Schools and hobby clubs want an aircraft that pupils of about ten and up can build themselves, to see how a frame, four rotors and a radio link work together. We want a wooden mini quadcopter kit: the aircraft and its wooden radio handset, both put together from loose pieces at a classroom table, with no tools, wet glue or soldering. We make components on our own lines for sheet, plastics and circuit boards, and we change the look of our kits between batches, so a changed wooden shape should not call for new tooling.

Beginners will fly it indoors, in dry heated rooms, and will hit walls and land hard. It must hold its own attitude and height. A flat wall must not meet the blades first. A tired battery must come out by hand without opening joints that wear. The handset must warn of its own low cell and be able to stop the rotors at once. The radio uses the licence-free 2.4 GHz band.

| Target or limit | Value |
|---|---|
| Volume | 20,000 kits a year |
| Aircraft, seen from above | at most 135 × 135 mm |
| Handset, seen from above | at most 150 × 95 mm |
| Mass | aircraft at most 60 g; with handset at most 150 g |
| Supply | one 3.7 V lithium cell in each |
| Flight on one charge | 6 minutes |
| Payload under the aircraft | 5 g |
| Wall hit at a corner, level and inward | 15 N |
| Hard landing, battery on its holder | 40 N down |
| Thumb on a stick | 25 N down |
| Palm on the handset's face, spread | 60 N down |
| Cost, packed | at most €17 |

The designer's answer:

**Sixty grams in the air**

I start with lift. At the limit, 60 g of aircraft and 5 g of payload ask 0.16 N of each rotor. A 45 mm rotor sweeps 0.00159 m², so its ideal hover power is 0.16^1.5 / √(2 × 1.2 × 0.00159), about 1.0 W. Small blades and small brushed motors together turn perhaps a quarter of the electrical power into that, so four rotors draw about 16 W. Six minutes take 1.6 Wh. A 600 mAh cell holds 2.2 Wh and weighs 16 g, and I build around it.

Larger rotors would need less. In a 135 mm square, with the same 8 mm from blade tip to outer edge, about 57 mm would fit, and ideal power would fall by a fifth. But such a rotor turns slower, and a small motor saves little by that without a gear pair and a second shaft at every corner, with a mesh that a pupil's assembly has to hold. Brushless motors need a three-phase driver each. The cost aim decides for brushed coreless motors, 7 mm across, each with its propeller pushed straight on the 1 mm shaft and switched by one transistor.

Each motor gives 1.1 mN·m at 34,000 rpm on 3.7 V. I estimate full-throttle lift at 0.83 N in all, at 29,000 rpm on a sagging cell, still to be tested. Hover with payload, at an expected 61 g in all, then needs about 24,500 rpm and, at twice the ideal power, 0.7 mN·m per rotor.

**Holding a round motor in flat sheet**

The motors stand 60 mm apart. A flat cross-shaped plate would be the simplest frame, but a hole in 2.5 mm sheet holds a 16.5 mm can over only 2.5 mm of its height, and flat arms are soft. The same strip on edge, 8.5 mm deep, is (8.5/2.5)², nearly twelve times, as stiff. So four upright rails cross in a square, half-lapped under each motor.

At each crossing both rails have an open-topped pocket, and four fingers stand round the can. A collar goes over them. The fingers taper by 1 degree, so pushing the collar down wedges them on to the steel. The can's end cap stands on a 1 mm boss, and the 0.7 mm leads leave through the gap under it. Below, the crossed rails form a leg with a notched foot disc and a foam pad.

A deck ties the rails together with four through tenons. The laps close vertically and the tenons horizontally, so the last two rails can't go straight home. I ease the side rails' laps on the inner side: an end rail goes up into them leaning 14 degrees and swings upright on to its tenon.

All the wood is 2.5 mm MDF. Plywood is tougher, but its grain and voids make a press fit differ from place to place. One thickness also means one stock to buy. I have it laser-cut: no dies, so a batch can change shape freely, and slot widths can follow each batch's measured thickness. The end rails' laps and the handset's edge slots are 0.1 mm narrower than the sheet, with flared mouths. Closed slots for pressed tabs grip them by 0.06 mm across their cut edges.

**Walls, and the blades behind them**

Each corner has a quarter-ring guard, 5 mm wide, on hooks at the rails' ends. One notch slides home, then the guard swings 5 degrees and snaps behind the second hook. The outline reaches 30.5 mm from the motor axis and the blades 22.5 mm, so a flat wall meets wood 8 mm before it could meet a blade. The blades clear the hooks by 2 mm.

The propellers are moulded in PP, which bends in a crash where a stiffer plastic chips. Two turn each way. One hand carries one raised dot per blade and the other two, and the motor plugs are red or white by diagonal.

**A battery that comes out by hand**

The battery lies across, under the deck. A closed frame from nose to tail stays pressed into the deck, and the battery slides through its window, which has 1 mm of room over the middle for swelling. A second hanger passes beneath and closes both ends. If that were pressed in too, every change would wear the fit. Instead its two T-headed tabs rise through the deck, and a ring on each is turned a quarter under the head. The rings are gripped by only 0.04 mm, but they rub at each change, so their wear has to be tested. Turn the rings, lift them off, drop the hanger, and the battery slides out under a side rail with 1 mm to spare.

The flight board sits on a foam sticker on the deck, with gyroscope, barometer, radio and four motor sockets. Its wire aerial is about 32 mm long, near the 31 mm quarter wave. The supply leads pass under the rear rail to an in-line plug, which is the aircraft's only on-off switch. It carries about 4 A in hover and 5.6 A at full throttle, and on a freshly charged cell up to (4.2/3.7)² = 1.3 times that, 7.2 A. A small 2 mm plug, rated 2 A for steady use, could burn a hand or start a fire even in flights of minutes, so I take a BT2.0 plug, rated 9 A.

**A light box for two thumbs**

For the handset I consider a stack of wooden frames. Filling 22 mm takes nine layers. A 5 mm wall about 390 mm round weighs some 33 g, which would bring the set to about 158 g. Two plates held apart by six clips and four posts do it with about 7 g. The posts and side clips also hold the circuit board in slots, without screws. Clips and posts reach 4 mm below the back plate and serve as feet.

The sticks are bought two-axis modules soldered to the board, with moulded ABS caps. Each cap is a dome about the pivot, so it fills its 31 mm hole at any tilt, all but a narrow gap. The board also carries eight buttons, a lamp, a beeper, a low-cell detector and the power switch. One button stops the rotors by radio.

**Order of building**

Side rails go on the deck, then end rails, feet and pads, motors, collars, long hanger, battery, cross hanger and rings, board, plugs, propellers and guards. For the handset: cell on the back plate, two posts, board, two more posts, face, clips and caps. Propellers pull off for replacement and guards unhook.

**Against the brief**

- Aircraft size: met, 121 × 121 mm over the guards, of 135 × 135.
- Handset size: met, 134 × 82 mm over the side clips, of 150 × 95.
- Mass: not shown yet. Wood and pads 20 g, motors 13, battery with plug 18, board 4, propellers 1: 56 g, too near 60 for an estimate. The set comes to about 132 g, within 150. Both are to be weighed.
- Supply: met, one 3.7 V cell in each.
- Flight time: to be tested. At 61 g the draw is about 15 W, and 2.2 Wh / 15 W is 8.8 minutes of steady hover. At the limit of 65 g and 16 W it is about 8, less what closing off the blades costs.
- Payload: to be tested. 0.83 N over 61 g is 1.4 times the weight, a modest margin for a beginner's recoveries. At 65 g it is 1.3 times, less the lift lost by closing off the blades. Only 2 mm is free under the hanger, so the payload must be flat.
- Wall hit, 15 N: to be tested. Taken as a straight beam between its hooks the guard sees 15 MPa, and the 1.4 mm strips beside its slots add about 16 MPa locally. Thin MDF breaks near 30 MPa; the arch shape relieves the first figure. Together they make 31 MPa, so that relief has to be worked out, or the middle slot closed.
- Hard landing, 40 N: to be tested. Half of it on a side rail gives at most 20 × 60 / 4 = 300 N·mm, 10 MPa at the mortise and about 16 at the vents' ends. The deck sees 20 × 5.8 = 116 N·mm, 21 MPa beside the hanger's slot. The cross hanger needs the most care: 3.5 mm deep at its lap, it would see 53 MPa as a simple beam, and depend on its uprights to hold its ends stiff. So it is 5.5 mm deep there, for 53 × (3.5/5.5)² = 21 MPa, on legs long enough to keep 2 mm free below. That is for an even load; all of it in the middle, where the long hanger rests, would give 40 × 48.4 / 4 = 484 N·mm, 38 MPa. The true share must be calculated, and the lap deepened to suit.
- Stick, 25 N: to be tested in the bought module.
- Face, 60 N spread: met. Each post carries 15 N on 3.5 × 2.5 mm, 1.7 MPa, and the bridge between the stick holes sees about 4 MPa, of 30. The whole 60 N on one thumb in the middle would give about 40 MPa and could crack it.
- Attitude and height, low-cell warning, stop button: to be tested. The boards carry the parts for them, but the firmware is still to be written.
- Assembly by hand: to be tested with pupils, for the push that the tight fits need.
- Dry heated rooms: to be tested. MDF thins as it dries, which eases the 0.1 mm grips, so the slots may need cutting narrower.
- Radio: to be tested. The aerials suit 2.4 GHz, but the finished boards must be measured to EN 300 328.
- Volume: not shown. The laser hours for 33 × 20,000 = 660,000 wooden pieces a year are still to be reckoned.
- Cost: not costed. Parts, cutting and packing have to be summed against €17. Brushed direct drive, one sheet thickness, no tooling for the wood and only four small moulds serve it.

Two more weak points are mine. The motor plugs are rated 1 A, but carry 1.4 A at full throttle, and up to 1.8 A on a freshly charged cell. Even in flights of minutes that can burn a hand or start a fire. Before release they must be rated for 2 A, and that is missed: common 2 mm plugs reach it only on thicker wire than the motors' 28 AWG leads. One that reaches it on these leads has to be found, and the board's edge laid out for its socket. The heating of the battery plug and the motor plugs has to be measured. A stalled motor takes 3.6 A, and four take 11.4 A, above the battery plug's 9 A: the unwritten firmware must cut them off before a plug overheats. And the guard is a bumper, not a cage: its ring lies about 1 mm below the blade tips, and a narrow post can come in between two guards. So can a pupil's finger: before release the blades must be closed off to fingers, and that is missed too. A cage above, below and round each rotor has to be worked out, with openings too narrow for a child's finger, within what stronger motor plugs leave of the last 4 g, and the lift that this costs has to be measured. Neither change is in the model yet: it still has the weaker motor plugs and blades open to fingers.

design.py (build123d, millimetres) builds the pieces and their assembly, and ends with product, the parts list, where each made piece names the folder of its shop programs. Its other words: bodies: what moves as one, the first standing still; joins: how the copies of a body hold; joints: a tree, each at 0 in the pose drawn; holds_by: the pair that keeps a setting, or hand, or load; cables: drawn only; order: each copy with the way it comes from, and how far; show: about six seconds of the product at work; yearly: how many are made in a year; spec: the ratings, loads, sizes and flows of such a product; turn: leaves its place by turning; drives: what moves each axis; tools: tool points with their payload; balances: it walks, flies, swims or balances. Part 1 of 2:

FILE: design.py
"""Slot-together wooden mini quadcopter, hovering beside its radio handset."""
import math

from build123d import *


# ---- Sheet and fits
SHEET = 2.5                     # MDF, every wooden piece; set to each batch's measured thickness
GRIP = 0.1                      # open slots grip across the sheet's thickness, where MDF gives
EDGE_GRIP = 0.06                # closed slots grip the cut edges of a chamfered tab
LIGHT_GRIP = 0.04               # on slender fingers and on steel
PLAY, MOUTH = 0.1, 0.4          # of a sliding fit; chamfer on slots' mouths and tabs' ends
SLOT, EASED = SHEET - GRIP, SHEET + PLAY
RIB_GRIP, RIB_RELIEF, LEAD_IN = 0.09, 0.1, 0.3      # moulded bores: overlap at the crush ribs, play between them, chamfer

# ---- Aircraft; heights count from 2 mm above the underside of the landing pads, the nose points to -y
PITCH = 60                      # motor to motor
HALF = PITCH / 2
PAD_T, FOOT_D, TOE_IN = 1.5, 15, 4.5
PAD_Z = -2                      # leaves 2 mm free under the hangers
FOOT_Z = PAD_Z + PAD_T
LEG_Z = FOOT_Z + SHEET
RAIL_LOW, RAIL_TOP = 17.5, 26
LEG_IN, LEG_OUT = 10.5, 9.5     # from the motor axis, where the leg meets the rail
POCKET_Z, FINGER_OUT = 15, 6.5
FINGER_TAPER = 1                # degrees; the collar is pushed down it until the fingers clamp the can
LAP_Z = (LEG_Z + POCKET_Z) / 2
RAIL_SWING = 14                 # degrees; the side rails' laps are eased so that an end rail swings on to its tenon unbent
FIN_X, FIN_LOW, FIN_TOP = 52, 16.5, 26.5
ARM_ROOT, ARM_LOW, ARM_TOP = 39.5, 30.5, 32
HOOK_IN, HOOK_SEAT, HOOK_OUT, HOOK_TOP = 24.5, 27, 30.5, 40.5      # radii from the motor axis, and height
VENT_X, VENT_SIZE = 15.25, (12.5, 2.8)
WINDOW = [(40, 19), (49.5, 19), (49.5, 24.3)]
GUARD_Z, GUARD_IN, GUARD_BLOCK, GUARD_HORN = 35, 25.5, 3.8, 6.5
GUARD_SLOT_R, GUARD_SLOT_W, GUARD_SLOT_ARC, GUARD_SLOT_STEP = 28, 2.2, 9.5, 25
GUARD_CATCH, GUARD_RAMP = 2, (0.9, 1.3)      # the lug behind each hook, and its ramp, deep and wide: each arm springs 0.7 at most
GUARD_SWING = 5                 # degrees about the first hook, until the second is free
COLLAR_Z, COLLAR_D, COLLAR_NOTCH_R, COLLAR_WAIST = 29.5, 18, 3, 7.3
FINGER_TOP = COLLAR_Z + SHEET
DECK_Z, DECK_ARM, TENON = 20.5, 8, 6.8
DECK_TOP = DECK_Z + SHEET
DECK_PAD = 20                   # seat of the board sticker
BATTERY = (43, 25, 8)           # LiPo 802540 with its protection circuit
BAY_PLAY, BAY_SWELL = 0.2, 0.8      # at the battery's edges, and over its middle
HANGER_LOW, HANGER_LAP, BAY_Z = 0, 5.5, 8.5      # the cross hanger passes under the long one and carries it
BAY_TOP = BAY_Z + BATTERY[2] + BAY_PLAY
LONG_HALF, CROSS_HALF = 24.5, 28.5
LONG_TAB, TAB = 20, 6           # middle and width of the long hanger's tabs
KEY_HEAD, KEY_NECK = 5, SHEET   # the cross hanger's tabs stand through the deck and take the lock rings
CROSS_TAB = BATTERY[0] / 2 + BAY_PLAY + KEY_HEAD / 2
RING_D, RING_BORE, RING_TURN = 8.8, 3.5, 90
HANGER_VENT_Y, HANGER_VENT = 18.5, (4.5, 9)
STICKER_T, STICKER_R = 2, 1

# ---- Coreless motor 716, from the underside of its end cap
MOTOR_Z, CAN_D, CAN_H, CAN_WALL, END_CAP_T = 16, 7, 16.5, 0.35, 0.5
NOSE_D, NOSE_H, SHAFT_D, SHAFT_OUT = 2.2, 0.6, 1, 5.7
TUBE_Z, TUBE_BORE, BUSH_H = 5.5, 1.7, 1.5
MAGNET_D, MAGNET_H = 5, 10
WINDING_Z, WINDING_H, WINDING_D, WINDING_WALL = 4, 11.5, 6, 0.35
CRIMP = (1, 0.8)                # four notches in the can's rim hold the end cap
MOTOR_RPM, MOTOR_NM, MOTOR_STALL_NM = 34000, 0.0011, 0.003
CELL_VOLTS, MOTOR_AMPS = 3.7, 1.8

# ---- Propeller, from the middle of the blade root
PROP_Z, PROP_R = 39.3, 22.5
HUB_D, HUB_LOW, HUB_TOP, HUB_PIP_D, HUB_PIP_H = 3.8, 5.3, 1.2, 2, 0.5
BLADE_LEAD = [(0, 2.6), (2, 2.8), (6.5, 4), (14, 3.5), (19.5, 2.7)]      # radius, edge
BLADE_TRAIL = [(19.5, -2.9), (14, -3.9), (7.5, -4.6), (2.5, -2.9), (0, -2.6)]
# radius, blade angle, thickness
BLADE_TWIST = [(0, 0, 0.9), (3, 13, 0.9), (6, 20, 0.9), (9, 20, 0.9), (12, 18, 0.9), (15, 16, 0.85), (18, 14, 0.8), (21, 12.5, 0.8), (24, 11, 0.4)]
BLADE_CAMBER, BLADE_EDGE_T = 0.05, 0.3      # share of the chord; thickness of both edges
BLADE_TAPER, BLADE_FULL = 1.1, 0.85     # this far from an edge a blade has this share of its thickness, or the mould would not fill
BLADE_TRIM = 0.4                # the sections run this far past the edges
MARK_R, MARK_D, MARK_H, MARK_STEP = 4.5, 0.8, 0.25, 1.5
CLOCKWISE, ANTICLOCKWISE = -1, 1      # seen from above
# corner, hand, direction in which the blades stand, name
ROTORS = [((1, -1), CLOCKWISE, 114, "front left"), ((-1, -1), ANTICLOCKWISE, 63, "front right"),
          ((-1, 1), CLOCKWISE, 58, "rear right"), ((1, 1), ANTICLOCKWISE, 172, "rear left")]

# ---- Flight board
FLIGHT_Z, FLIGHT_T = DECK_TOP + STICKER_T, 0.8
FLIGHT_TOP = FLIGHT_Z + FLIGHT_T
FLIGHT_OUTLINE = [(10.5, -14.5, 0.5), (13.7, -11.3, 0.5), (13.7, 9, 0.5), (10, 12, 0.5), (10, 14.5, 0.5)]
FLIGHT_HOLES, FLIGHT_HOLE_D = [(-7.8, -8.4), (7.8, 8.4)], 2.2
SOCKET_PITCH, SOCKET_W, SOCKET_H, SOCKET_END, SOCKET_WALL, SOCKET_PIN_OFF = 1.25, 3.2, 4.2, 1.5, 0.4, 0.45      # Molex PicoBlade 53047
SOCKET_FLOOR, SOCKET_DRILL, PLUG_PROUD = 1.3, 0.5, 1.1
SOCKET_X = 11.5
MOTOR_SOCKETS = [(SOCKET_X, -4, -90), (-SOCKET_X, -5.6, 90), (-SOCKET_X, -0.2, 90), (SOCKET_X, 1.4, -90)]      # x, y, turn; in the order of ROTORS
SPARE_SOCKET = (-SOCKET_X, 5.8, 90)
FLIGHT_PLUS, FLIGHT_MINUS, AERIAL_PAD = (-3.4, 12.4), (-6.5, 12.4), (0.4, -12.3)
LEAD_DRILL, AERIAL_DRILL = 1.15, 0.7
MOTOR_WIRE, POWER_WIRE, AERIAL_WIRE = 0.7, 1.4, 1.4      # 28 AWG, 22 AWG, sleeve

# ---- In-line battery connector, BT2.0, 9 A, drawn plainly
LINK_PITCH, LINK_PLUG, LINK_SOCKET, LINK_DEPTH = 2, (8, 4.6, 3), (10, 5.6, 4), 4.5
LINK_WINGS, LINK_GRIP = (5, 8.2, 1.6), 0.02
FLIGHT_LINK = Pos(-14.5, 46, 10) * Rot(0, -16, 16)

# ---- Handset; x and y count from midway between the sticks, heights from the table
CLIP_OVER, PLATE_GAP = 4, 22
BACK_Z = CLIP_OVER
BACK_TOP = BACK_Z + SHEET
FACE_Z = BACK_TOP + PLATE_GAP
FACE_TOP = FACE_Z + SHEET
CLIP_TOP = FACE_TOP + CLIP_OVER
PLATE_REAR, PLATE_FRONT = 27, -29.5
PLATE_OUTLINE = [(19.5, PLATE_FRONT, 6), (39, -58.5, 13), (66.5, -46.5, 11), (61, -8, 150), (49, PLATE_REAR, 12)]
NOTCH, CLIP_IN, CLIP_OUT = 4.5, 8.3, 1      # from the plates' edge
CORNER_CLIPS = [(49.3, 22.8, 48), (54, -52, -66)]      # place on the edge, outward direction
SIDE_CLIP = (62.5, -18.5, 0)
CORNER_BULGE, SIDE_BULGE, SIDE_REACH = 1.2, 3.5, 30
POSTS = [(16, PLATE_FRONT, -90), (20.8, PLATE_REAR, 90)]
POST_TAB_FROM, POST_TAB_TO = 3.3, 7.8
POST_WEB, POST_JAW = 3.5, 6
STICK_X, STICK_HOLE = 28.5, 31
BUTTONS, BUTTON_HOLE = [(7.6, 4.7), (7.7, -4.2), (11.9, -12.2), (18.8, -18.8)], 4
LAMP_AT, LAMP_HOLE = (0, -6.6), 4
SLIDER_Y, SLIDER_TRAVEL, SLIDER_SLOT = -19.5, 2, (7.6, 5.4)      # the cap hides the slot
RADIO_TOP, RADIO_T = 17.5, 1.6
RADIO_Z = RADIO_TOP - RADIO_T
RADIO_HALF, RADIO_INSET, RADIO_PLAY, RADIO_NOTCH_R = 42, 2, 0.1, 0.5
RADIO_PLUS, RADIO_MINUS, RADIO_AERIAL = (7, -24.7), (10.7, -24.7), (0, 22.5)
CELL = (48, 30, 5.2)            # LiPo 523048
CELL_Z = BACK_TOP + STICKER_T
HANDSET_LINK = Pos(0, -50, 12) * Rot(0, 0, 15)

# ---- Stick module, from the top of the board
CAGE, CAGE_H, CAGE_WALL, PIVOT_H, STICK_TILT = 13, 12, 0.6, 8, 25
POT, POT_PITCH, POT_PIN_OFF, POT_DRILL = (3, 9.5, CAGE_H), 2.5, 8.5, 1
CAGE_LEGS, CAGE_DRILL = (12, 10), 1.4
YOKE, YOKE_WALL, TRUNNION_D, LEVER_HUB_D = (9, 9, 3), 1.2, 1.6, 4
LEVER_D, LEVER_H, LEVER_END_R = 2, 17, 0.3
# Stick cap, from the pivot
DOME_R, DOME_WALL = 15.2, 1.2
DOME_RIM = -1                   # at full tilt it stays in the face plate's hole and clears the board
NECK_D, BOSS_Z = 5.4, 9
STICK_RIB_R = 0.3               # three ribs in the bore; about 30 N push the cap on
STICK_RIB_STEPS = [(RIB_GRIP, 1.2), (0.02, 7)]      # overlap and length: they crush at the bore's end, and steady the lever below
THUMB_D, THUMB_FLAT_D = 14, 8.5
THUMB_Z, THUMB_EDGE, THUMB_RIM, THUMB_TOP = 17.5, 18, 19, 20.2
THUMB_NOTCHES, THUMB_NOTCH = 20, 0.9

# ---- Switches and lamp, from the top of the board
TACT, TACT_H, TACT_TOP, TACT_STEM_D, TACT_TRAVEL = 6, 3.6, 15, 3.5, 0.25      # tactile switch 6 x 6 x 15
TACT_PINS, TACT_DRILL = (6.5, 4.5), 1.1
SWITCH, SWITCH_KNOB, SWITCH_TOP, SWITCH_PITCH, SWITCH_DRILL = (8.7, 4.4, 4.7), 2, 12.7, 2, 0.8      # slide switch SS12D07 with the 8 mm knob
SWITCH_LUGS, SWITCH_LUG_DRILL = 8.2, 1.5
LAMP_D, LAMP_TOP, LAMP_H, LAMP_PITCH, LAMP_DRILL = 3, 14.5, 5.2, 2.54, 0.9
BEEPER_AT, BEEPER_D, BEEPER_H = (-9.5, -22), 9, 5.5
BEEPER_PORT, BEEPER_PITCH, BEEPER_DRILL = 2, 4, 0.9
PIN_OUT = 1                     # clipped pins stand this far under a board
SLIDER, SLIDER_KNOB, SLIDER_RIBS = (14.5, 6.2, 1.1), (4.4, 4, 1.4), 4
SLIDER_STEM, SLIDER_LIFT, SLIDER_ROOT_R = (4.4, 4.4, 5.5), 0.4, 0.3
SLIDER_RIB_R, SLIDER_RIB_H = 0.6, 1.5      # four ribs at the socket's end; about 18 N push the cap on or pull it off
SLIDER_Z = FACE_TOP + SLIDER_LIFT

HOVER = 106
AIRCRAFT = Pos(0, 0, HOVER)
HANDSET = Pos(88.5, -14, 0) * Rot(0, 0, 32)

ON_FLOOR = (Align.CENTER, Align.CENTER, Align.MIN)
HANGING = (Align.CENTER, Align.CENTER, Align.MAX)
SIDES = (-1, 1)


def outline(corners):
    """A face through corners (x, y) or (x, y, radius)."""
    with BuildSketch(mode=Mode.PRIVATE) as sketch:
        with BuildLine():
            FilletPolyline([c[:2] for c in corners], radius=[c[2] if len(c) > 2 else 0 for c in corners], close=True)
        make_face()
    face = sketch.face()
    return face if face.normal_at().Z > 0 else -face


def face_at(part, z):
    return min(part.faces().filter_by(Plane.XY), key=lambda face: abs(face.center().Z - z))


def both_halves(corners):
    """The corners of the right half, and their mirror image."""
    return [*corners, *((-x, *rest) for x, *rest in reversed(corners))]


def both_sides(places):
    """Each place (x, y, direction) on the left and on the right."""
    return [Pos(side * x, y) * Rot(0, 0, 90 + side * (turn - 90)) for x, y, turn in places for side in SIDES]


def row(count, pitch):
    return [(k - (count - 1) / 2) * pitch for k in range(count)]


def chamfered_tab(middle, width, root, end):
    """Corners of a tab that stands from root to end, from its right side to its left."""
    right, left, ease = middle + width / 2, middle - width / 2, end - math.copysign(MOUTH, end - root)
    return [(right, root), (right, ease), (right - MOUTH, end), (left + MOUTH, end), (left, ease), (left, root)]


# ======== Aircraft woodwork
def rail(lap):
    """Beam with two legs, two motor pockets and two guard arms; lap: the corners of a half-lap, outward from the motor axis."""
    toe, pocket = FOOT_D / 2 - PLAY, (CAN_D - LIGHT_GRIP) / 2
    root, tip = (FINGER_OUT + (COLLAR_Z - z) * math.tan(math.radians(FINGER_TAPER)) for z in (RAIL_TOP, FINGER_TOP))
    jaw_low, jaw_high = GUARD_Z + LIGHT_GRIP / 2, GUARD_Z + SHEET - LIGHT_GRIP / 2

    def finger(side):
        return [(HALF + side * root, RAIL_TOP, 0.6), (HALF + side * tip, FINGER_TOP, 0.8), (HALF + side * (pocket + MOUTH), FINGER_TOP),
                (HALF + side * pocket, FINGER_TOP - 2 * MOUTH), (HALF + side * pocket, POCKET_Z)]

    def toe_of(side):
        return [(HALF + side * toe, LEG_Z), (HALF + side * toe, FOOT_Z), (HALF + side * (TOE_IN + MOUTH), FOOT_Z), (HALF + side * TOE_IN, FOOT_Z + MOUTH), (HALF + side * TOE_IN, LEG_Z)]

    leg = [(HALF - LEG_IN, RAIL_LOW, 3), *toe_of(-1), *toe_of(1)[::-1], (HALF + LEG_OUT, FIN_LOW, 3)]
    arm = [(FIN_X, FIN_LOW, 1.5), (FIN_X, FIN_TOP, 2), (HALF + HOOK_OUT, ARM_LOW, 2), (HALF + HOOK_OUT, jaw_low, MOUTH), (HALF + HOOK_SEAT, jaw_low),
           (HALF + HOOK_SEAT, jaw_high), (HALF + HOOK_OUT, jaw_high, MOUTH), (HALF + HOOK_OUT, HOOK_TOP, 1.8), (HALF + HOOK_IN, HOOK_TOP, 1.3),
           (HALF + HOOK_IN, ARM_TOP, 1), (ARM_ROOT, RAIL_TOP, 1)]
    with BuildPart() as part:
        with BuildSketch():
            add(outline(both_halves(leg + arm + finger(1) + finger(-1)[::-1])))
            for side in SIDES:
                add(outline([(side * x, z, 0.8) for x, z in WINDOW]), mode=Mode.SUBTRACT)
                add(outline([(side * (HALF + x), z) for x, z in lap]), mode=Mode.SUBTRACT)
            with Locations((0, DECK_Z + SHEET / 2)):
                Rectangle(TENON - EDGE_GRIP, EASED, mode=Mode.SUBTRACT)
                with GridLocations(2 * VENT_X, 0, 2, 1):
                    RectangleRounded(*VENT_SIZE, 1, mode=Mode.SUBTRACT)
        extrude(amount=SHEET)
    return part.part


def make_side_rail():
    """Its laps open downward, with room on the inner side for a leaning end rail."""
    face, lean = SHEET / 2, math.radians(RAIL_SWING)
    corner_x, corner_z = -face * math.cos(lean), LAP_Z + face * math.sin(lean)
    return rail([(face + MOUTH, LEG_Z), (face, LEG_Z + MOUTH), (face, LAP_Z), (0, LAP_Z), (corner_x, corner_z), (corner_x - (corner_z - LEG_Z) * math.tan(lean), LEG_Z)])


def make_end_rail():
    """Its laps open upward and grip the side rails."""
    return rail(both_halves([(SLOT / 2, LAP_Z), (SLOT / 2, POCKET_Z - MOUTH), (SLOT / 2 + MOUTH, POCKET_Z)]))


def make_deck():
    """Four arms, whose tenons go through the rails as far as their shoulders."""
    arm, pad, shoulder = DECK_ARM / 2, DECK_PAD / 2, HALF - SHEET / 2
    quarter = [(pad, pad, 1), (arm, pad, 0.5), (arm, shoulder), *chamfered_tab(0, TENON, shoulder, shoulder + SHEET), (-arm, shoulder), (-arm, pad, 0.5)]
    with BuildPart() as part:
        with BuildSketch():
            add(outline([(cos * x - sin * y, sin * x + cos * y, *r) for cos, sin in ((1, 0), (0, 1), (-1, 0), (0, -1)) for x, y, *r in quarter]))
            with GridLocations(2 * CROSS_TAB, 0, 2, 1):
                Rectangle(KEY_HEAD + 2 * PLAY, EASED, mode=Mode.SUBTRACT)
            with GridLocations(0, 2 * LONG_TAB, 1, 2):
                Rectangle(EASED, TAB - EDGE_GRIP, mode=Mode.SUBTRACT)
        extrude(amount=SHEET)
    return part.part


def make_long_hanger():
    """A closed frame, nose to tail, that stays in the deck; the battery slides through its window."""
    bay, lap = BATTERY[1] / 2 + BAY_PLAY, EASED / 2
    with BuildPart() as part:
        with BuildSketch():
            add(outline(both_halves([(lap, HANGER_LAP), (lap, HANGER_LOW, MOUTH), (LONG_HALF, HANGER_LOW, 2), (LONG_HALF, DECK_Z), *chamfered_tab(LONG_TAB, TAB, DECK_Z, DECK_TOP)])))
            add(outline(both_halves([(bay, BAY_Z, 1), (bay, BAY_TOP, 1), (bay - 3, BAY_TOP), (bay - 5, BAY_TOP + BAY_SWELL)])), mode=Mode.SUBTRACT)
            with Locations([(side * HANGER_VENT_Y, (HANGER_LOW + DECK_Z) / 2) for side in SIDES]):
                RectangleRounded(*HANGER_VENT, 1.5, mode=Mode.SUBTRACT)
        extrude(amount=SHEET)
    return part.part


def make_cross_hanger():
    """Closes both ends of the bay and carries the battery. With the lock rings turned and lifted off it drops out, and the battery slides out under a side rail."""
    bay, lap = BATTERY[0] / 2 + BAY_PLAY, EASED / 2
    head_z = DECK_TOP + SHEET - LIGHT_GRIP

    def key(side):
        """One side of a tab: neck for the ring, and a head whose eased corners ride up on it."""
        head, neck = CROSS_TAB + side * KEY_HEAD / 2, CROSS_TAB + side * KEY_NECK / 2
        return [(head, DECK_TOP - PLAY, 0.2), (neck, DECK_TOP - PLAY), (neck, head_z), (head, head_z, 0.2), (head, head_z + SHEET, 1)]

    with BuildPart() as part:
        with BuildSketch():
            add(outline(both_halves([(CROSS_HALF, HANGER_LOW, 3), (CROSS_HALF, DECK_Z), (CROSS_TAB + KEY_HEAD / 2, DECK_Z), *key(1), *key(-1)[::-1],
                                     (bay, BAY_Z, 1.5), (lap, BAY_Z, MOUTH), (lap, HANGER_LAP)])))
        extrude(amount=SHEET)
    return part.part


def make_lock_ring():
    """Drops over a tab's head, and is turned a quarter on its neck, whose corners click past the bore."""
    with BuildPart() as part:
        with BuildSketch():
            Circle(RING_D / 2)
            Circle(RING_BORE / 2, mode=Mode.SUBTRACT)
            Rectangle(KEY_HEAD + 2 * PLAY, EASED, mode=Mode.SUBTRACT)
        extrude(amount=SHEET)
    return part.part


def make_guard():
    """Quarter ring about the motor axis. One notch is slid home on its hook first; the other then rides down its ramp and snaps over the second."""
    beyond, flank, lug = HOOK_OUT + 2, EASED / 2, HOOK_SEAT - GUARD_CATCH
    end = [(HOOK_IN, GUARD_BLOCK, 0.8), (HOOK_IN, 0), (lug, 0), (lug, -GUARD_BLOCK - 0.4, 0.6), (HOOK_SEAT - 0.3, -GUARD_BLOCK, 1), (GUARD_SLOT_R, -GUARD_HORN, 1),
           (beyond, -GUARD_HORN), (beyond, GUARD_BLOCK)]
    notch = [(HOOK_IN, flank + MOUTH), (HOOK_IN + MOUTH, flank), (HOOK_SEAT, flank), (HOOK_SEAT, -flank), (lug + GUARD_RAMP[0], -flank),
             (lug, -flank - GUARD_RAMP[1]), (HOOK_IN, -flank - GUARD_RAMP[1])]
    with BuildPart() as part:
        with BuildSketch() as plan:
            Rectangle(beyond, beyond, align=Align.MIN)
            Circle(GUARD_IN, mode=Mode.SUBTRACT)
            add(outline(end))
            add(outline([(y, x, *r) for x, y, *r in end]))
            Circle(HOOK_OUT, mode=Mode.INTERSECT)
            fillet([v for v in plan.vertices() if min(v.X, v.Y) < 0.01 - GUARD_HORN and math.hypot(v.X, v.Y) > HOOK_OUT - 0.01], 1)
            add(outline(notch), mode=Mode.SUBTRACT)
            add(outline([(y, x) for x, y in notch]), mode=Mode.SUBTRACT)
            for turn in row(3, GUARD_SLOT_STEP):
                with BuildLine(mode=Mode.PRIVATE) as middle:
                    CenterArc((0, 0), GUARD_SLOT_R, 45 + turn - GUARD_SLOT_ARC / 2, GUARD_SLOT_ARC)
                SlotArc(middle.edge(), GUARD_SLOT_W, mode=Mode.SUBTRACT)
        extrude(amount=SHEET)
    return part.part


def make_collar():
    """Its bore grips the motor's can, and its cross wedges the four fingers on to it."""
    with BuildPart() as part:
        with BuildSketch() as plan:
            Circle(COLLAR_D / 2)
            with PolarLocations(COLLAR_WAIST + COLLAR_NOTCH_R, 4, start_angle=45):
                Circle(COLLAR_NOTCH_R, mode=Mode.SUBTRACT)
            fillet([v for v in plan.vertices() if min(abs(v.X), abs(v.Y)) > 1 and math.hypot(v.X, v.Y) > COLLAR_D / 2 - 0.01], 1.2)
            Circle((CAN_D - LIGHT_GRIP) / 2, mode=Mode.SUBTRACT)
            for turn in (0, 90):
                Rectangle(2 * FINGER_OUT - LIGHT_GRIP, EASED, rotation=turn, mode=Mode.SUBTRACT)
        extrude(amount=SHEET)
    return part.part


def make_foot():
    with BuildPart() as part:
        with BuildSketch():
            Circle(FOOT_D / 2)
            with PolarLocations(TOE_IN + EDGE_GRIP / 2, 4):
                Rectangle(FOOT_D / 2, EASED, align=(Align.MIN, Align.CENTER), mode=Mode.SUBTRACT)
        extrude(amount=SHEET)
    return part.part


def make_landing_pad():
    with BuildPart() as part:
        with BuildSketch():
            Circle(FOOT_D / 2)
        extrude(amount=PAD_T)
    return part.part


def make_sticker():
    with BuildPart() as part:
        with BuildSketch():
            RectangleRounded(DECK_PAD, DECK_PAD, STICKER_R)
        extrude(amount=STICKER_T)
    return part.part


# ======== Propellers
def blade_edge(edge, r):
    """Where a blade's edge lies at that radius."""
    points = sorted(edge)
    (r0, y0), (r1, y1) = next((pair for pair in zip(points, points[1:]) if pair[1][0] >= r), points[-2:])
    return y0 + (y1 - y0) * (r - r0) / (r1 - r0)


def blade_sections(hand):
    """From tip to tip: x, and the points (y, z of the camber line, thickness) across the blade."""
    sections = {}
    for r, angle, thick in BLADE_TWIST:
        lead, trail = blade_edge(BLADE_LEAD, r), blade_edge(BLADE_TRAIL, r)
        middle, chord, slope = (lead + trail) / 2, lead - trail, math.tan(math.radians(angle))
        full = chord / 2 - BLADE_TAPER
        flank = [(chord / 2 + BLADE_TRIM, BLADE_EDGE_T / 4), (chord / 2, BLADE_EDGE_T), (full, BLADE_FULL * thick), (full / 2, (3 + BLADE_FULL) / 4 * thick)]
        across = [(0, thick), *((side * v, t) for v, t in flank for side in SIDES)]
        for side in SIDES:
            sections[side * r] = sorted((side * hand * (middle + v), (middle + v) * slope - 4 * BLADE_CAMBER * v ** 2 / chord, t) for v, t in across)
    return sorted(sections.items())


def blade_skin(points, side):
    """The upper side (1), the lower side (-1) or the camber line (0) of a section."""
    return [(y, z + side * thick / 2) for y, z, thick in points]


def propeller(hand, marks):
    """Two twisted, cambered blades on a hub; hand +1 lifts when it turns anticlockwise, seen from above."""
    lead, trail = ([(r, hand * y) for r, y in edge] for edge in (BLADE_LEAD, BLADE_TRAIL))
    shaft_top = MOTOR_Z + CAN_H + SHAFT_OUT - PROP_Z
    with BuildPart() as part:
        for x, points in blade_sections(hand):
            with BuildSketch(Plane.YZ.offset(x)):
                with BuildLine():
                    upper, lower = Spline(blade_skin(points, 1)), Spline(blade_skin(points, -1))
                    Line(upper @ 0, lower @ 0)
                    Line(upper @ 1, lower @ 1)
                make_face()
        loft()
        with BuildSketch(Plane.XY.offset(-HUB_LOW)):
            with BuildLine():
                for way in SIDES:
                    flank = [(way * x, way * y) for x, y in [(-r, -y) for r, y in trail[:-1]] + lead]
                    edge = Spline(flank)
                    turned = [(-x, -y) for x, y in flank]
                    back = Spline(turned, mode=Mode.PRIVATE)
                    Spline(edge @ 1, (way * PROP_R, 0), back @ 0, tangents=(edge % 1, back % 0))
            make_face()
        extrude(amount=2 * HUB_LOW, mode=Mode.INTERSECT)
        with Locations([(side * (MARK_R + k * MARK_STEP), 0) for side in SIDES for k in range(marks)]):
            Cone(MARK_D / 2 + 0.1, MARK_D / 2, BLADE_TWIST[0][2] / 2 + MARK_H, align=ON_FLOOR)
        with BuildSketch(Plane.XZ):
            add(outline([(0, -HUB_LOW), (HUB_D / 2 - 0.4, -HUB_LOW, 0.2), (HUB_D / 2, 0), (HUB_D / 2 - 0.1, HUB_TOP, 0.5), (HUB_PIP_D / 2 + 0.1, HUB_TOP),
                         (HUB_PIP_D / 2 - 0.1, HUB_TOP + HUB_PIP_H, 0.2), (0, HUB_TOP + HUB_PIP_H)]))
        revolve(axis=Axis.Z)
        with BuildSketch(Plane.XY.offset(-HUB_LOW)):      # blind bore whose three flats crush on the 1 mm shaft
            Circle((SHAFT_D + RIB_RELIEF) / 2)
            RegularPolygon((SHAFT_D - RIB_GRIP) / 2, 3, major_radius=False, mode=Mode.INTERSECT)
        extrude(amount=HUB_LOW + shaft_top, mode=Mode.SUBTRACT)
        with Locations((0, 0, -HUB_LOW)):
            Cone(SHAFT_D / 2 + LEAD_IN, 0, SHAFT_D / 2 + LEAD_IN, align=ON_FLOOR, mode=Mode.SUBTRACT)
    return part.part


def make_propeller_a():
    """For the motors with red plugs."""
    return propeller(CLOCKWISE, marks=1)


def make_propeller_b():
    """For the motors with white plugs."""
    return propeller(ANTICLOCKWISE, marks=2)


# ======== Coreless motor, bought as one unit
def turned(corners):
    """A solid of revolution about z from corners (r, z)."""
    with BuildPart(mode=Mode.PRIVATE) as part:
        with BuildSketch(Plane.XZ):
            add(outline(corners))
        revolve(axis=Axis.Z)
    return part.part


def make_motor_can():
    """Drawn steel can, with the tube that carries magnet and bushes."""
    out, bore, roof = CAN_D / 2, CAN_D / 2 - CAN_WALL, CAN_H - CAN_WALL
    with BuildPart() as part:
        add(turned([(bore, END_CAP_T), (out, END_CAP_T), (out, CAN_H, 0.5), (NOSE_D / 2, CAN_H), (NOSE_D / 2, CAN_H + NOSE_H), (TUBE_BORE / 2, CAN_H + NOSE_H),
                    (TUBE_BORE / 2, TUBE_Z), (NOSE_D / 2, TUBE_Z), (NOSE_D / 2, roof), (bore, roof)]))
        with Locations(Pos(0, 0, CAN_H)), PolarLocations(2.2, 2, start_angle=135):
            Hole(0.45, depth=CAN_WALL)
        with Locations(Pos(0, 0, END_CAP_T)), PolarLocations(out, 4, start_angle=45):
            Box(3 * CAN_WALL, *CRIMP, align=ON_FLOOR, mode=Mode.SUBTRACT)
    return part.part


def make_motor_magnet():
    return turned([(NOSE_D / 2, TUBE_Z), (MAGNET_D / 2, TUBE_Z), (MAGNET_D / 2, TUBE_Z + MAGNET_H), (NOSE_D / 2, TUBE_Z + MAGNET_H)])


def make_motor_bush():
    bore = SHAFT_D / 2 + 0.02
    return turned([(bore, 0), (TUBE_BORE / 2, 0), (TUBE_BORE / 2, BUSH_H), (bore, BUSH_H)])


def make_motor_end_cap():
    """Closes the can, carries the two brushes, and stands on the pocket's floor with its boss."""
    out, bore, boss = CAN_D / 2, CAN_D / 2 - CAN_WALL, POCKET_Z - MOTOR_Z
    with BuildPart() as part:
        add(turned([(0, boss), (1.5, boss, 0.3), (1.5, 0), (out - 0.4, 0), (out, END_CAP_T), (bore, END_CAP_T), (bore, 3), (bore - 0.8, 3), (bore - 0.8, 1), (0, 1)]))
        with Locations([(0, side * 0.88, 2.4) for side in SIDES]):
            Box(2 * bore - 1, 0.12, 0.5)
    return part.part


def make_motor_shaft():
    top = CAN_H + SHAFT_OUT
    return turned([(0, 1.05), (SHAFT_D / 2, 1.05), (SHAFT_D / 2, top, 0.15), (0, top)])


def make_motor_winding():
    """Self-supporting copper bell on its commutator."""
    out, bore, top = WINDING_D / 2, WINDING_D / 2 - WINDING_WALL, WINDING_Z + WINDING_H
    return turned([(SHAFT_D / 2, 1.6), (0.8, 1.6), (0.8, WINDING_Z), (out, WINDING_Z), (out, top), (bore, top), (bore, WINDING_Z + 0.8),
                   (0.8, WINDING_Z + 0.8), (0.8, TUBE_Z - 0.1), (SHAFT_D / 2, TUBE_Z - 0.1)])


# ======== Boards, connectors and cells
def at(place):
    x, y, turn = place
    return Pos(x, y) * Rot(0, 0, turn)


def socket_pins(ways):
    return [(x, -SOCKET_PIN_OFF) for x in row(ways, SOCKET_PITCH)]


def make_flight_board():
    with BuildPart() as part:
        with BuildSketch():
            add(outline(both_halves(FLIGHT_OUTLINE)))
            with Locations(FLIGHT_HOLES):
                Circle(FLIGHT_HOLE_D / 2, mode=Mode.SUBTRACT)
            with Locations(FLIGHT_PLUS, FLIGHT_MINUS):
                Circle(LEAD_DRILL / 2, mode=Mode.SUBTRACT)
            with Locations(AERIAL_PAD):
                Circle(AERIAL_DRILL / 2, mode=Mode.SUBTRACT)
            for place, ways in [*((p, 2) for p in MOTOR_SOCKETS), (SPARE_SOCKET, 3)]:
                with Locations(at(place)), Locations(socket_pins(ways)):
                    Circle(SOCKET_DRILL / 2, mode=Mode.SUBTRACT)
        extrude(amount=FLIGHT_T)
    return part.part


def socket(ways):
    """Upright header, Molex PicoBlade 53047, with its key slot."""
    long = (ways - 1) * SOCKET_PITCH + 2 * SOCKET_END
    with BuildPart() as part:
        Box(long, SOCKET_W, SOCKET_H, align=ON_FLOOR)
        with Locations((0, 0, SOCKET_FLOOR)):
            Box(long - 2 * SOCKET_WALL, SOCKET_W - 2 * SOCKET_WALL, SOCKET_H, align=ON_FLOOR, mode=Mode.SUBTRACT)
            with Locations((0, -SOCKET_W / 2)):
                Box(1, 2 * SOCKET_WALL, SOCKET_H, align=ON_FLOOR, mode=Mode.SUBTRACT)
        with Locations([(x, y, -FLIGHT_T - PIN_OUT) for x, y in socket_pins(ways)]):
            Cylinder(0.18, FLIGHT_T + PIN_OUT + SOCKET_H - 0.6, align=ON_FLOOR)
    return part.part


def make_motor_socket():
    return socket(2)


def make_spare_socket():
    return socket(3)


def make_motor_plug():
    """Molex PicoBlade 51021, two ways, with its key."""
    long, top = SOCKET_PITCH + 2 * SOCKET_END, SOCKET_H + PLUG_PROUD
    with BuildPart() as part:
        with Locations((0, 0, SOCKET_FLOOR)):
            Box(long - 2 * SOCKET_WALL, SOCKET_W - 2 * SOCKET_WALL, top - SOCKET_FLOOR, align=ON_FLOOR)
            with Locations((0, SOCKET_WALL - SOCKET_W / 2)):
                Box(0.9, 2 * SOCKET_WALL, top - SOCKET_FLOOR, align=ON_FLOOR)
        with Locations((0, 0, top)):
            Box(long, SOCKET_W - 2 * SOCKET_WALL, 0.7, align=HANGING)
        with Locations([(x, y, SOCKET_FLOOR) for x, y in socket_pins(2)]):
            Cylinder(0.18, SOCKET_H - SOCKET_FLOOR, align=ON_FLOOR, mode=Mode.SUBTRACT)
        with Locations([(x, 0, top) for x in row(2, SOCKET_PITCH)]):
            Box(0.9, 1.2, 0.5, align=HANGING, mode=Mode.SUBTRACT)
    return part.part


def make_battery_socket():
    """Mouth at x = 0, leads at +x."""
    along = (Align.MIN, Align.CENTER, Align.CENTER)
    with BuildPart() as part:
        Box(*LINK_SOCKET, align=along)
        Box(*LINK_WINGS, align=along)
        Box(LINK_DEPTH, *(size - LINK_GRIP for size in LINK_PLUG[1:]), align=along, mode=Mode.SUBTRACT)
        with Locations((0, 0, LINK_PLUG[2] / 2)):
            Box(LINK_DEPTH / 2, 1.2, 2, align=along, mode=Mode.SUBTRACT)
    return part.part


def make_battery_plug():
    with BuildPart() as part:
        with Locations((LINK_DEPTH - LINK_PLUG[0] / 2, 0)):
            Box(*LINK_PLUG)
        with Locations((0, 0, LINK_PLUG[2] / 2)):      # key
            Box(LINK_DEPTH - 0.4, 1.1, 0.9)
        with Locations([(-1.5, y, LINK_PLUG[2] / 2) for y in row(2, LINK_PITCH + 0.6)]):
            Box(1.4, 0.8, 0.8, mode=Mode.SUBTRACT)
    return part.part


def pouch(size, edge, ribs=0):
    with BuildPart() as part:
        Box(*size, align=ON_FLOOR)
        fillet(part.edges(), edge)
        if ribs:      # the strands of its filament tape
            with Locations([(0, y, size[2] + 0.5) for y in row(ribs, (size[1] - 2 * edge) / ribs)]):
                Cylinder(0.7, size[0], rotation=(0, 90, 0), mode=Mode.SUBTRACT)
    return part.part


def make_flight_battery():
    return pouch(BATTERY, 1.8, ribs=12)


def make_handset_cell():
    return pouch(CELL, 1.2)


# ======== Handset woodwork
def edge_notches(places):
    """Slots with flared mouths that open to the plate's edge, for outward-pointing places on it."""
    flank = [(-NOTCH, SLOT / 2), (-MOUTH - PLAY, SLOT / 2), (0, SLOT / 2 + MOUTH), (NOTCH, SLOT / 2 + MOUTH)]
    return [place * outline([*flank, *((x, -y) for x, y in reversed(flank))]) for place in both_sides(places)]


def button_places():
    return [(side * x, y) for side in SIDES for x, y in BUTTONS]


def make_face_plate():
    notches = edge_notches([*CORNER_CLIPS, SIDE_CLIP])
    with BuildPart() as part:
        with BuildSketch():
            add(outline(both_halves(PLATE_OUTLINE)))
            add(notches, mode=Mode.SUBTRACT)
            with Locations(both_sides(POSTS)), Locations((-(POST_TAB_FROM + POST_TAB_TO) / 2, 0)):
                Rectangle(POST_TAB_TO - POST_TAB_FROM - EDGE_GRIP, EASED, mode=Mode.SUBTRACT)
            with GridLocations(2 * STICK_X, 0, 2, 1):
                Circle(STICK_HOLE / 2, mode=Mode.SUBTRACT)
            with Locations(button_places()):
                Circle(BUTTON_HOLE / 2, mode=Mode.SUBTRACT)
            with Locations(LAMP_AT):
                Circle(LAMP_HOLE / 2, mode=Mode.SUBTRACT)
            with Locations((0, SLIDER_Y)):
                Rectangle(*SLIDER_SLOT, mode=Mode.SUBTRACT)
        extrude(amount=SHEET)
    return part.part


def make_back_plate():
    notches = edge_notches([*CORNER_CLIPS, SIDE_CLIP, *POSTS])
    with BuildPart() as part:
        with BuildSketch():
            add(outline(both_halves(PLATE_OUTLINE)))
            add(notches, mode=Mode.SUBTRACT)
        extrude(amount=SHEET)
    return part.part


def jaw(z, mouth_low, mouth_high):
    """Corners of a slot that grips a plate lying at height z, from its upper lip to its lower one."""
    return [(-mouth_high, z + SHEET - GRIP / 2, MOUTH), (-NOTCH, z + SHEET - GRIP / 2), (-NOTCH, z + GRIP / 2), (-mouth_low, z + GRIP / 2, MOUTH)]


def board_jaw(seat, mouth_low, mouth_high):
    top = RADIO_TOP + 2 * RADIO_PLAY
    return [(-mouth_high, top, 0.3), (-seat, top), (-seat, RADIO_Z), (-mouth_low, RADIO_Z, 0.3)]


def clip(bulge, between):
    """Grips both plates from their edge, which lies at x = 0; between: its corners from the face down to the back."""
    upper, lower = (-between[0][0], -between[-1][0])
    with BuildPart() as part:
        with BuildSketch():
            add(outline([(CLIP_OUT, 0, 1.5), (CLIP_OUT, CLIP_TOP, 1.5), (-CLIP_IN, CLIP_TOP, 1.5), *jaw(FACE_Z, upper, CLIP_IN), *between[1:-1],
                         *jaw(BACK_Z, CLIP_IN, lower), (-CLIP_IN, 0, 1.5)]))
            with BuildLine():
                belly = ThreePointArc((CLIP_OUT, BACK_Z), (CLIP_OUT + bulge, CLIP_TOP / 2), (CLIP_OUT, FACE_TOP))
                Line(belly @ 1, belly @ 0)
            make_face()
        extrude(amount=SHEET)
    return part.part


def make_corner_clip():
    return clip(CORNER_BULGE, [(-CLIP_IN, FACE_Z), (-CLIP_IN, BACK_TOP)])


def make_side_clip():
    """Reaches in between the plates and takes the end of the board."""
    seat = SIDE_CLIP[0] - RADIO_HALF - RADIO_PLAY
    over = seat + 3
    return clip(SIDE_BULGE, [(-over, FACE_Z), *board_jaw(seat, SIDE_REACH, over), (-SIDE_REACH, BACK_TOP)])


def make_board_post():
    """Hooks on the back plate, takes the board's edge, and is tabbed into the face."""
    tab = chamfered_tab(-(POST_TAB_FROM + POST_TAB_TO) / 2, POST_TAB_TO - POST_TAB_FROM, FACE_Z, FACE_TOP)
    with BuildPart() as part:
        with BuildSketch():
            add(outline([(0, 0, 1.5), (0, FACE_Z), *tab[:-1], (-POST_TAB_TO, FACE_Z - 2),
                         (-POST_JAW, FACE_Z - 4), *board_jaw(POST_WEB, POST_JAW, POST_JAW), (-POST_JAW, RADIO_Z - 3), (-CLIP_IN, RADIO_Z - 5),
                         *jaw(BACK_Z, CLIP_IN, CLIP_IN), (-CLIP_IN, 0, 1.5)]))
        extrude(amount=SHEET)
    return part.part


# ======== Handset board and controls
STICKS = [Pos(-STICK_X, 0) * Rot(0, 0, 90), Pos(STICK_X, 0)]      # potentiometers to the outside and the rear
POT_PINS = [[(POT_PIN_OFF, v) for v in row(3, POT_PITCH)], [(v, POT_PIN_OFF) for v in row(3, POT_PITCH)]]
RADIO_REAR, RADIO_FRONT = PLATE_REAR - RADIO_INSET, PLATE_FRONT + RADIO_INSET


def radio_outline():
    """Notched where the four posts hold it."""
    def notch(x, edge, seat, way):
        half = way * (SHEET / 2 + RADIO_NOTCH_R + RADIO_PLAY)
        return [(x - half, edge, 0.3), (x - half, seat, RADIO_NOTCH_R), (x + half, seat, RADIO_NOTCH_R), (x + half, edge, 0.3)]
    return both_halves([*notch(POSTS[0][0], RADIO_FRONT, PLATE_FRONT + POST_WEB + RADIO_PLAY, 1), (RADIO_HALF, RADIO_FRONT, 2), (RADIO_HALF, RADIO_REAR, 6),
                        *notch(POSTS[1][0], RADIO_REAR, PLATE_REAR - POST_WEB - RADIO_PLAY, -1)])


def make_handset_board():
    with BuildPart() as part:
        with BuildSketch():
            add(outline(radio_outline()))
            with Locations(STICKS):
                with GridLocations(*CAGE_LEGS, 2, 2):
                    Circle(CAGE_DRILL / 2, mode=Mode.SUBTRACT)
                with Locations(*POT_PINS[0], *POT_PINS[1]):
                    Circle(POT_DRILL / 2, mode=Mode.SUBTRACT)
            with Locations(button_places()), GridLocations(*TACT_PINS, 2, 2):
                Circle(TACT_DRILL / 2, mode=Mode.SUBTRACT)
            with Locations((0, SLIDER_Y)):
                with GridLocations(SWITCH_PITCH, 0, 3, 1):
                    Circle(SWITCH_DRILL / 2, mode=Mode.SUBTRACT)
                with GridLocations(SWITCH_LUGS, 0, 2, 1):
                    Circle(SWITCH_LUG_DRILL / 2, mode=Mode.SUBTRACT)
            with Locations(LAMP_AT), GridLocations(LAMP_PITCH, 0, 2, 1):
                Circle(LAMP_DRILL / 2, mode=Mode.SUBTRACT)
            with Locations(BEEPER_AT), GridLocations(0, BEEPER_PITCH, 1, 2):
                Circle(BEEPER_DRILL / 2, mode=Mode.SUBTRACT)
            with Locations(RADIO_PLUS, RADIO_MINUS):
                Circle(LEAD_DRILL / 2, mode=Mode.SUBTRACT)
            with Locations(RADIO_AERIAL):
                Circle(AERIAL_DRILL / 2, mode=Mode.SUBTRACT)
        extrude(amount=RADIO_T)
    return part.part


def make_stick_cage():
    """Steel cage with two potentiometers; the round window in its roof stops the lever at the same tilt every way."""
    tilt, inner, pin = math.radians(STICK_TILT), CAGE - 2 * CAGE_WALL, RADIO_T + PIN_OUT
    window = 2 * ((CAGE_H - PIVOT_H) * math.tan(tilt) + LEVER_D / 2 / math.cos(tilt))
    with BuildPart() as part:
        Box(CAGE, CAGE, CAGE_H, align=ON_FLOOR)
        with Locations((0, 0, CAGE_WALL)):
            Box(inner, inner, CAGE_H - 2 * CAGE_WALL, align=ON_FLOOR, mode=Mode.SUBTRACT)
            Cylinder(window / 2, CAGE_H, align=ON_FLOOR, mode=Mode.SUBTRACT)
        with Locations((0, 0, PIVOT_H)):
            Cylinder(TRUNNION_D / 2 + 0.03, CAGE, rotation=(90, 0, 0), mode=Mode.SUBTRACT)
        with PolarLocations((CAGE + POT[0]) / 2, 2, angular_range=180):
            Box(*POT, align=ON_FLOOR)
        with GridLocations(*CAGE_LEGS, 2, 2):
            Cylinder(0.5, pin, align=HANGING)
        with Locations(*POT_PINS[0], *POT_PINS[1]):
            Cylinder(0.35, pin, align=HANGING)
    return part.part


def make_stick_yoke():
    """About the pivot: swings in the cage about y, and carries the lever about x."""
    with BuildPart() as part:
        Box(*YOKE)
        Cylinder(TRUNNION_D / 2, CAGE - 0.1, rotation=(90, 0, 0))
        Cylinder(TRUNNION_D / 2 + 0.5, CAGE - 2 * CAGE_WALL - 0.1, rotation=(90, 0, 0))
        Box(YOKE[0] - 2 * YOKE_WALL, YOKE[1] - 2 * YOKE_WALL, YOKE[2], mode=Mode.SUBTRACT)
        Cylinder(TRUNNION_D / 2 + 0.03, YOKE[0], rotation=(0, 90, 0), mode=Mode.SUBTRACT)
    return part.part

def make_stick_lever():
    with BuildPart() as part:
        add(turned([(0, 0), (LEVER_D / 2, 0), (LEVER_D / 2, LEVER_H, LEVER_END_R), (0, LEVER_H)]))
        Cylinder(LEVER_HUB_D / 2, YOKE[0] - 2 * YOKE_WALL - 0.1, rotation=(0, 90, 0))
        Cylinder(TRUNNION_D / 2, YOKE[0], rotation=(0, 90, 0))
    return part.part


def dome_point(radius, r):
    return r, math.sqrt(radius ** 2 - r ** 2)


def crush_rib(radius, height):
    """Hangs from the end of a bore, and is pointed toward its mouth."""
    return turned([(0, 0), (radius, 0), (radius, LEAD_IN - height), (radius / 3, -LEAD_IN - height), (0, -LEAD_IN - height)])


def make_stick_cap():
    """Hollow dome about the stick's pivot, with a neck and a serrated thumb pad."""
    inner, neck, bore = DOME_R - DOME_WALL, NECK_D / 2, LEVER_D / 2 + RIB_RELIEF
    mouth, draft = bore + LEAD_IN, -DOME_RIM * math.tan(math.radians(2))
    with BuildPart() as part:
        with BuildSketch(Plane.XZ) as section:
            with BuildLine():
                outside = RadiusArc((DOME_R, 0), dome_point(DOME_R, neck), -DOME_R)
                inside = RadiusArc(dome_point(inner, neck - 0.4), (inner, 0), inner)
                Polyline(inside @ 1, (inner + draft, DOME_RIM), (DOME_R, DOME_RIM), outside @ 0)
                Polyline(outside @ 1, (neck, THUMB_Z), (THUMB_D / 2, THUMB_EDGE), (THUMB_D / 2 - 0.05, THUMB_RIM), (THUMB_FLAT_D / 2, THUMB_TOP), (0, THUMB_TOP - 0.4),
                         (0, LEVER_H), (bore, LEVER_H), (bore, BOSS_Z + LEAD_IN), (mouth, BOSS_Z), (neck - 0.5, BOSS_Z), inside @ 0)
            make_face()
            fillet([v for v in section.vertices() if abs(v.X - neck) < 0.01], 1)
            fillet(section.vertices().sort_by_distance(inside @ 0)[0], DOME_WALL / 2)
            fillet(section.vertices().sort_by_distance((bore, LEVER_H))[0], LEVER_END_R)
        revolve(axis=Axis.Z)
        for grip, length in STICK_RIB_STEPS:
            with Locations((0, 0, LEVER_H)), PolarLocations((LEVER_D - grip) / 2 + STICK_RIB_R, 3):
                add(crush_rib(STICK_RIB_R, length))
        slope = math.degrees(math.atan2(THUMB_TOP - THUMB_RIM, (THUMB_D - THUMB_FLAT_D) / 2))
        with Locations((0, 0, THUMB_RIM)), PolarLocations(THUMB_D / 2, THUMB_NOTCHES, start_angle=180 / THUMB_NOTCHES), Locations(Rot(0, slope + 5, 0)):
            Box(THUMB_D - THUMB_FLAT_D, THUMB_NOTCH, THUMB_NOTCH, rotation=(45, 0, 0), mode=Mode.SUBTRACT)
    return part.part


def make_button_body():
    with BuildPart() as part:
        Box(TACT, TACT, TACT_H, align=ON_FLOOR)
        with Locations((0, 0, TACT_H)):
            Cylinder(TACT_STEM_D / 2 + 0.05, 0.5, align=HANGING, mode=Mode.SUBTRACT)
        with Locations((0, 0, TACT_H - 0.5)):
            Cylinder(TACT_STEM_D / 2 + 0.45, 1.5 + TACT_TRAVEL, align=HANGING, mode=Mode.SUBTRACT)
        with Locations((0, 0, 1.5)), GridLocations(*TACT_PINS, 2, 2):
            Cylinder(0.4, 1.5 + RADIO_T + PIN_OUT, align=HANGING)
    return part.part


def make_button_stem():
    stem, flange = TACT_STEM_D / 2, TACT_H - 0.5
    return turned([(0, flange - 1.5), (stem + 0.4, flange - 1.5), (stem + 0.4, flange), (stem, flange), (stem, TACT_H + 1), (stem - 0.25, TACT_TOP, 0.3), (0, TACT_TOP)])


def make_switch_body():
    with BuildPart() as part:
        Box(*SWITCH, align=ON_FLOOR)
        with Locations((0, 0, SWITCH[2])):
            Box(SWITCH_KNOB + SLIDER_TRAVEL + 0.1, SWITCH_KNOB + 0.1, 0.4, align=HANGING, mode=Mode.SUBTRACT)
        with Locations((0, 0, SWITCH[2] - 0.4)):
            Box(5 + SLIDER_TRAVEL, 3.1, 2.05, align=HANGING, mode=Mode.SUBTRACT)
        with GridLocations(SWITCH_PITCH, 0, 3, 1):
            Cylinder(0.3, RADIO_T + PIN_OUT, align=HANGING)
        with GridLocations(SWITCH_LUGS, 0, 2, 1):      # the frame's lugs take the thumb's force
            Box(0.4, 1.2, RADIO_T + PIN_OUT, align=HANGING)
    return part.part


def make_switch_knob():
    with BuildPart() as part:
        with Locations((0, 0, SWITCH[2] - 0.43)):
            Box(5, 3, 2, align=HANGING)
        with Locations((0, 0, SWITCH_TOP)):
            Box(SWITCH_KNOB, SWITCH_KNOB, SWITCH_TOP - SWITCH[2] + 1, align=HANGING)
    return part.part


def make_slider_cap():
    """From the underside of its plate: ribbed knob above, socket for the switch's knob below."""
    socket, socket_top = SWITCH_KNOB + 2 * RIB_RELIEF, RADIO_TOP + SWITCH_TOP - SLIDER_Z
    with BuildPart() as part:
        with BuildSketch():
            SlotOverall(*SLIDER[:2])
        extrude(amount=SLIDER[2])
        chamfer(part.edges().group_by(Axis.Z)[-1], 0.3)
        with BuildSketch(Plane.XY.offset(SLIDER[2])):
            Rectangle(*SLIDER_KNOB[:2])
        extrude(amount=SLIDER_KNOB[2], taper=8)
        fillet(face_at(part, SLIDER[2]).inner_wires()[0].edges(), SLIDER_ROOT_R)
        with Locations([(x, 0, SLIDER[2] + SLIDER_KNOB[2]) for x in row(SLIDER_RIBS, 0.85)]):
            Box(0.4, SLIDER_KNOB[1], 0.4, rotation=(0, 45, 0), mode=Mode.SUBTRACT)
        with BuildSketch():
            Rectangle(*SLIDER_STEM[:2])
        extrude(amount=-SLIDER_STEM[2], taper=1)
        fillet(face_at(part, 0).inner_wires()[0].edges(), SLIDER_ROOT_R)
        with BuildSketch(Plane.XY.offset(socket_top)):      # for the 2 mm knob
            Rectangle(socket, socket)
        extrude(amount=-SLIDER_STEM[2], mode=Mode.SUBTRACT)
        with Locations((0, 0, socket_top)), PolarLocations((SWITCH_KNOB - RIB_GRIP) / 2 + SLIDER_RIB_R, 4):
            add(crush_rib(SLIDER_RIB_R, SLIDER_RIB_H))
        with BuildSketch(Plane.XY.offset(-SLIDER_STEM[2])):
            Rectangle(socket + 2 * LEAD_IN, socket + 2 * LEAD_IN)
        extrude(amount=2 * LEAD_IN, taper=45, mode=Mode.SUBTRACT)
    return part.part


def make_lamp():
    """3 mm LED on a spacer."""
    flange = LAMP_TOP - LAMP_H
    with BuildPart() as part:
        add(turned([(0, 0), (1.9, 0), (1.9, flange + 1), (LAMP_D / 2, flange + 1), (LAMP_D / 2, LAMP_TOP, LAMP_D / 2 - 0.1), (0, LAMP_TOP)]))
        with GridLocations(LAMP_PITCH, 0, 2, 1):
            Cylinder(0.3, RADIO_T + PIN_OUT, align=HANGING)
    return part.part


def make_beeper():
    """Magnetic sounder with its port on top."""
    with BuildPart() as part:
        add(turned([(0, 0), (BEEPER_D / 2, 0), (BEEPER_D / 2, BEEPER_H, 0.5), (BEEPER_PORT / 2, BEEPER_H), (BEEPER_PORT / 2, BEEPER_H - 1), (0, BEEPER_H - 1)]))
        with GridLocations(0, BEEPER_PITCH, 1, 2):
            Cylinder(0.3, RADIO_T + PIN_OUT, align=HANGING)
    return part.part


# ======== Places
UPRIGHT = Pos(0, SHEET / 2, 0) * Rot(90, 0, 0)      # stands a flat piece up in the x-z plane
CORNERS = [AIRCRAFT * Pos(sx * HALF, sy * HALF) * Rot(0, 0, math.degrees(math.atan2(sy, sx)) - 45) for (sx, sy), *_ in ROTORS]      # +x and +y point outward
RINGS = [AIRCRAFT * Pos(side * CROSS_TAB, 0, DECK_TOP) * Rot(0, 0, RING_TURN) for side in SIDES]
MOTORS = [corner * Pos(0, 0, MOTOR_Z) for corner in CORNERS]
PROPELLERS = [AIRCRAFT * Pos(sx * HALF, sy * HALF, PROP_Z) * Rot(0, 0, turn) for (sx, sy), _, turn, _ in ROTORS]
SOCKETS = [AIRCRAFT * Pos(0, 0, FLIGHT_TOP) * at(place) for place in MOTOR_SOCKETS]
LINKS = [AIRCRAFT * FLIGHT_LINK, HANDSET * HANDSET_LINK]
ON_RADIO = HANDSET * Pos(0, 0, RADIO_TOP)
PIVOTS = [ON_RADIO * stick * Pos(0, 0, PIVOT_H) for stick in STICKS]
SLIDER_AT = Pos(-SLIDER_TRAVEL / 2, SLIDER_Y)

if __name__ == "__main__":
    side_rail, end_rail, guard, collar, foot, pad = make_side_rail(), make_end_rail(), make_guard(), make_collar(), make_foot(), make_landing_pad()
    can, magnet, bush, end_cap, shaft, winding = make_motor_can(), make_motor_magnet(), make_motor_bush(), make_motor_end_cap(), make_motor_shaft(), make_motor_winding()
    propeller_a, propeller_b, sticker = make_propeller_a(), make_propeller_b(), make_sticker()
    motor_socket, motor_plug, battery_socket, battery_plug = make_motor_socket(), make_motor_plug(), make_battery_socket(), make_battery_plug()
    corner_clip, side_clip, post = make_corner_clip(), make_side_clip(), make_board_post()
    cage, yoke, lever, stick_cap = make_stick_cage(), make_stick_yoke(), make_stick_lever(), make_stick_cap()
    button_body, button_stem, lock_ring = make_button_body(), make_button_stem(), make_lock_ring()
    assembly = Compound(children=[
        *[AIRCRAFT * Pos(side * HALF, 0) * Rot(0, 0, 90) * UPRIGHT * side_rail for side in SIDES],  # Side rail
        *[AIRCRAFT * Pos(0, side * HALF) * UPRIGHT * end_rail for side in SIDES],  # End rail
        AIRCRAFT * Pos(0, 0, DECK_Z) * make_deck(),  # Deck-1
        AIRCRAFT * Rot(0, 0, 90) * UPRIGHT * make_long_hanger(),  # Long hanger-1
        AIRCRAFT * UPRIGHT * make_cross_hanger(),  # Cross hanger-1
        *[place * lock_ring for place in RINGS],  # Lock ring
        *[corner * Pos(0, 0, GUARD_Z) * guard for corner in CORNERS],  # Guard
        *[corner * Pos(0, 0, COLLAR_Z) * collar for corner in CORNERS],  # Collar
        *[corner * Pos(0, 0, FOOT_Z) * foot for corner in CORNERS],  # Foot
        *[corner * Pos(0, 0, PAD_Z) * pad for corner in CORNERS],  # Landing pad
        *[motor * can for motor in MOTORS],  # Motor can
        *[motor * magnet for motor in MOTORS],  # Motor magnet
        *[motor * Pos(0, 0, z) * bush for motor in MOTORS for z in (TUBE_Z, CAN_H + NOSE_H - BUSH_H)],  # Motor bush
        *[motor * end_cap for motor in MOTORS],  # Motor end cap
        *[motor * shaft for motor in MOTORS],  # Motor shaft
        *[motor * winding for motor in MOTORS],  # Motor winding
        *[place * propeller_a for place in PROPELLERS[0::2]],  # Propeller A
        *[place * propeller_b for place in PROPELLERS[1::2]],  # Propeller B
        AIRCRAFT * Pos(0, 0, DECK_TOP) * sticker,  # Sticker-1
        AIRCRAFT * Pos(0, 0, FLIGHT_Z) * make_flight_board(),  # Flight board-1
        *[place * motor_socket for place in SOCKETS[0::2]],  # Red socket
        *[place * motor_socket for place in SOCKETS[1::2]],  # White socket
        *[place * motor_plug for place in SOCKETS[0::2]],  # Red plug
        *[place * motor_plug for place in SOCKETS[1::2]],  # White plug
        AIRCRAFT * Pos(0, 0, FLIGHT_TOP) * at(SPARE_SOCKET) * make_spare_socket(),  # Spare socket-1
        AIRCRAFT * Pos(0, 0, BAY_Z) * make_flight_battery(),  # Flight battery-1
        *[link * battery_socket for link in LINKS],  # Battery socket
        *[link * battery_plug for link in LINKS],  # Battery plug
        HANDSET * Pos(0, 0, BACK_Z) * make_back_plate(),  # Back plate-1
        HANDSET * Pos(0, 0, FACE_Z) * make_face_plate(),  # Face plate-1
        *[HANDSET * place * UPRIGHT * corner_clip for place in both_sides(CORNER_CLIPS)],  # Corner clip
        *[HANDSET * place * UPRIGHT * side_clip for place in both_sides([SIDE_CLIP])],  # Side clip
        *[HANDSET * place * UPRIGHT * post for place in both_sides(POSTS)],  # Board post
        HANDSET * Pos(0, 0, BACK_TOP) * sticker,  # Sticker-2
        HANDSET * Pos(0, 0, CELL_Z) * make_handset_cell(),  # Handset cell-1
        HANDSET * Pos(0, 0, RADIO_Z) * make_handset_board(),  # Handset board-1
        *[ON_RADIO * stick * cage for stick in STICKS],  # Stick cage
        *[pivot * yoke for pivot in PIVOTS],  # Stick yoke
        *[pivot * lever for pivot in PIVOTS],  # Stick lever
        *[pivot * stick_cap for pivot in PIVOTS],  # Stick cap
        *[ON_RADIO * Pos(x, y) * button_body for x, y in button_places()],  # Button body
        *[ON_RADIO * Pos(x, y) * button_stem for x, y in button_places()],  # Button stem
        ON_RADIO * Pos(0, SLIDER_Y) * make_switch_body(),  # Switch body-1
        ON_RADIO * SLIDER_AT * make_switch_knob(),  # Switch knob-1
        HANDSET * Pos(0, 0, SLIDER_Z) * SLIDER_AT * make_slider_cap(),  # Slider cap-1
        ON_RADIO * Pos(*LAMP_AT) * make_lamp(),  # Lamp-1
        ON_RADIO * Pos(*BEEPER_AT) * make_beeper(),  # Beeper-1
    ])


def copies(piece, count):
    return [f"{piece}-{k + 1}" for k in range(count)]
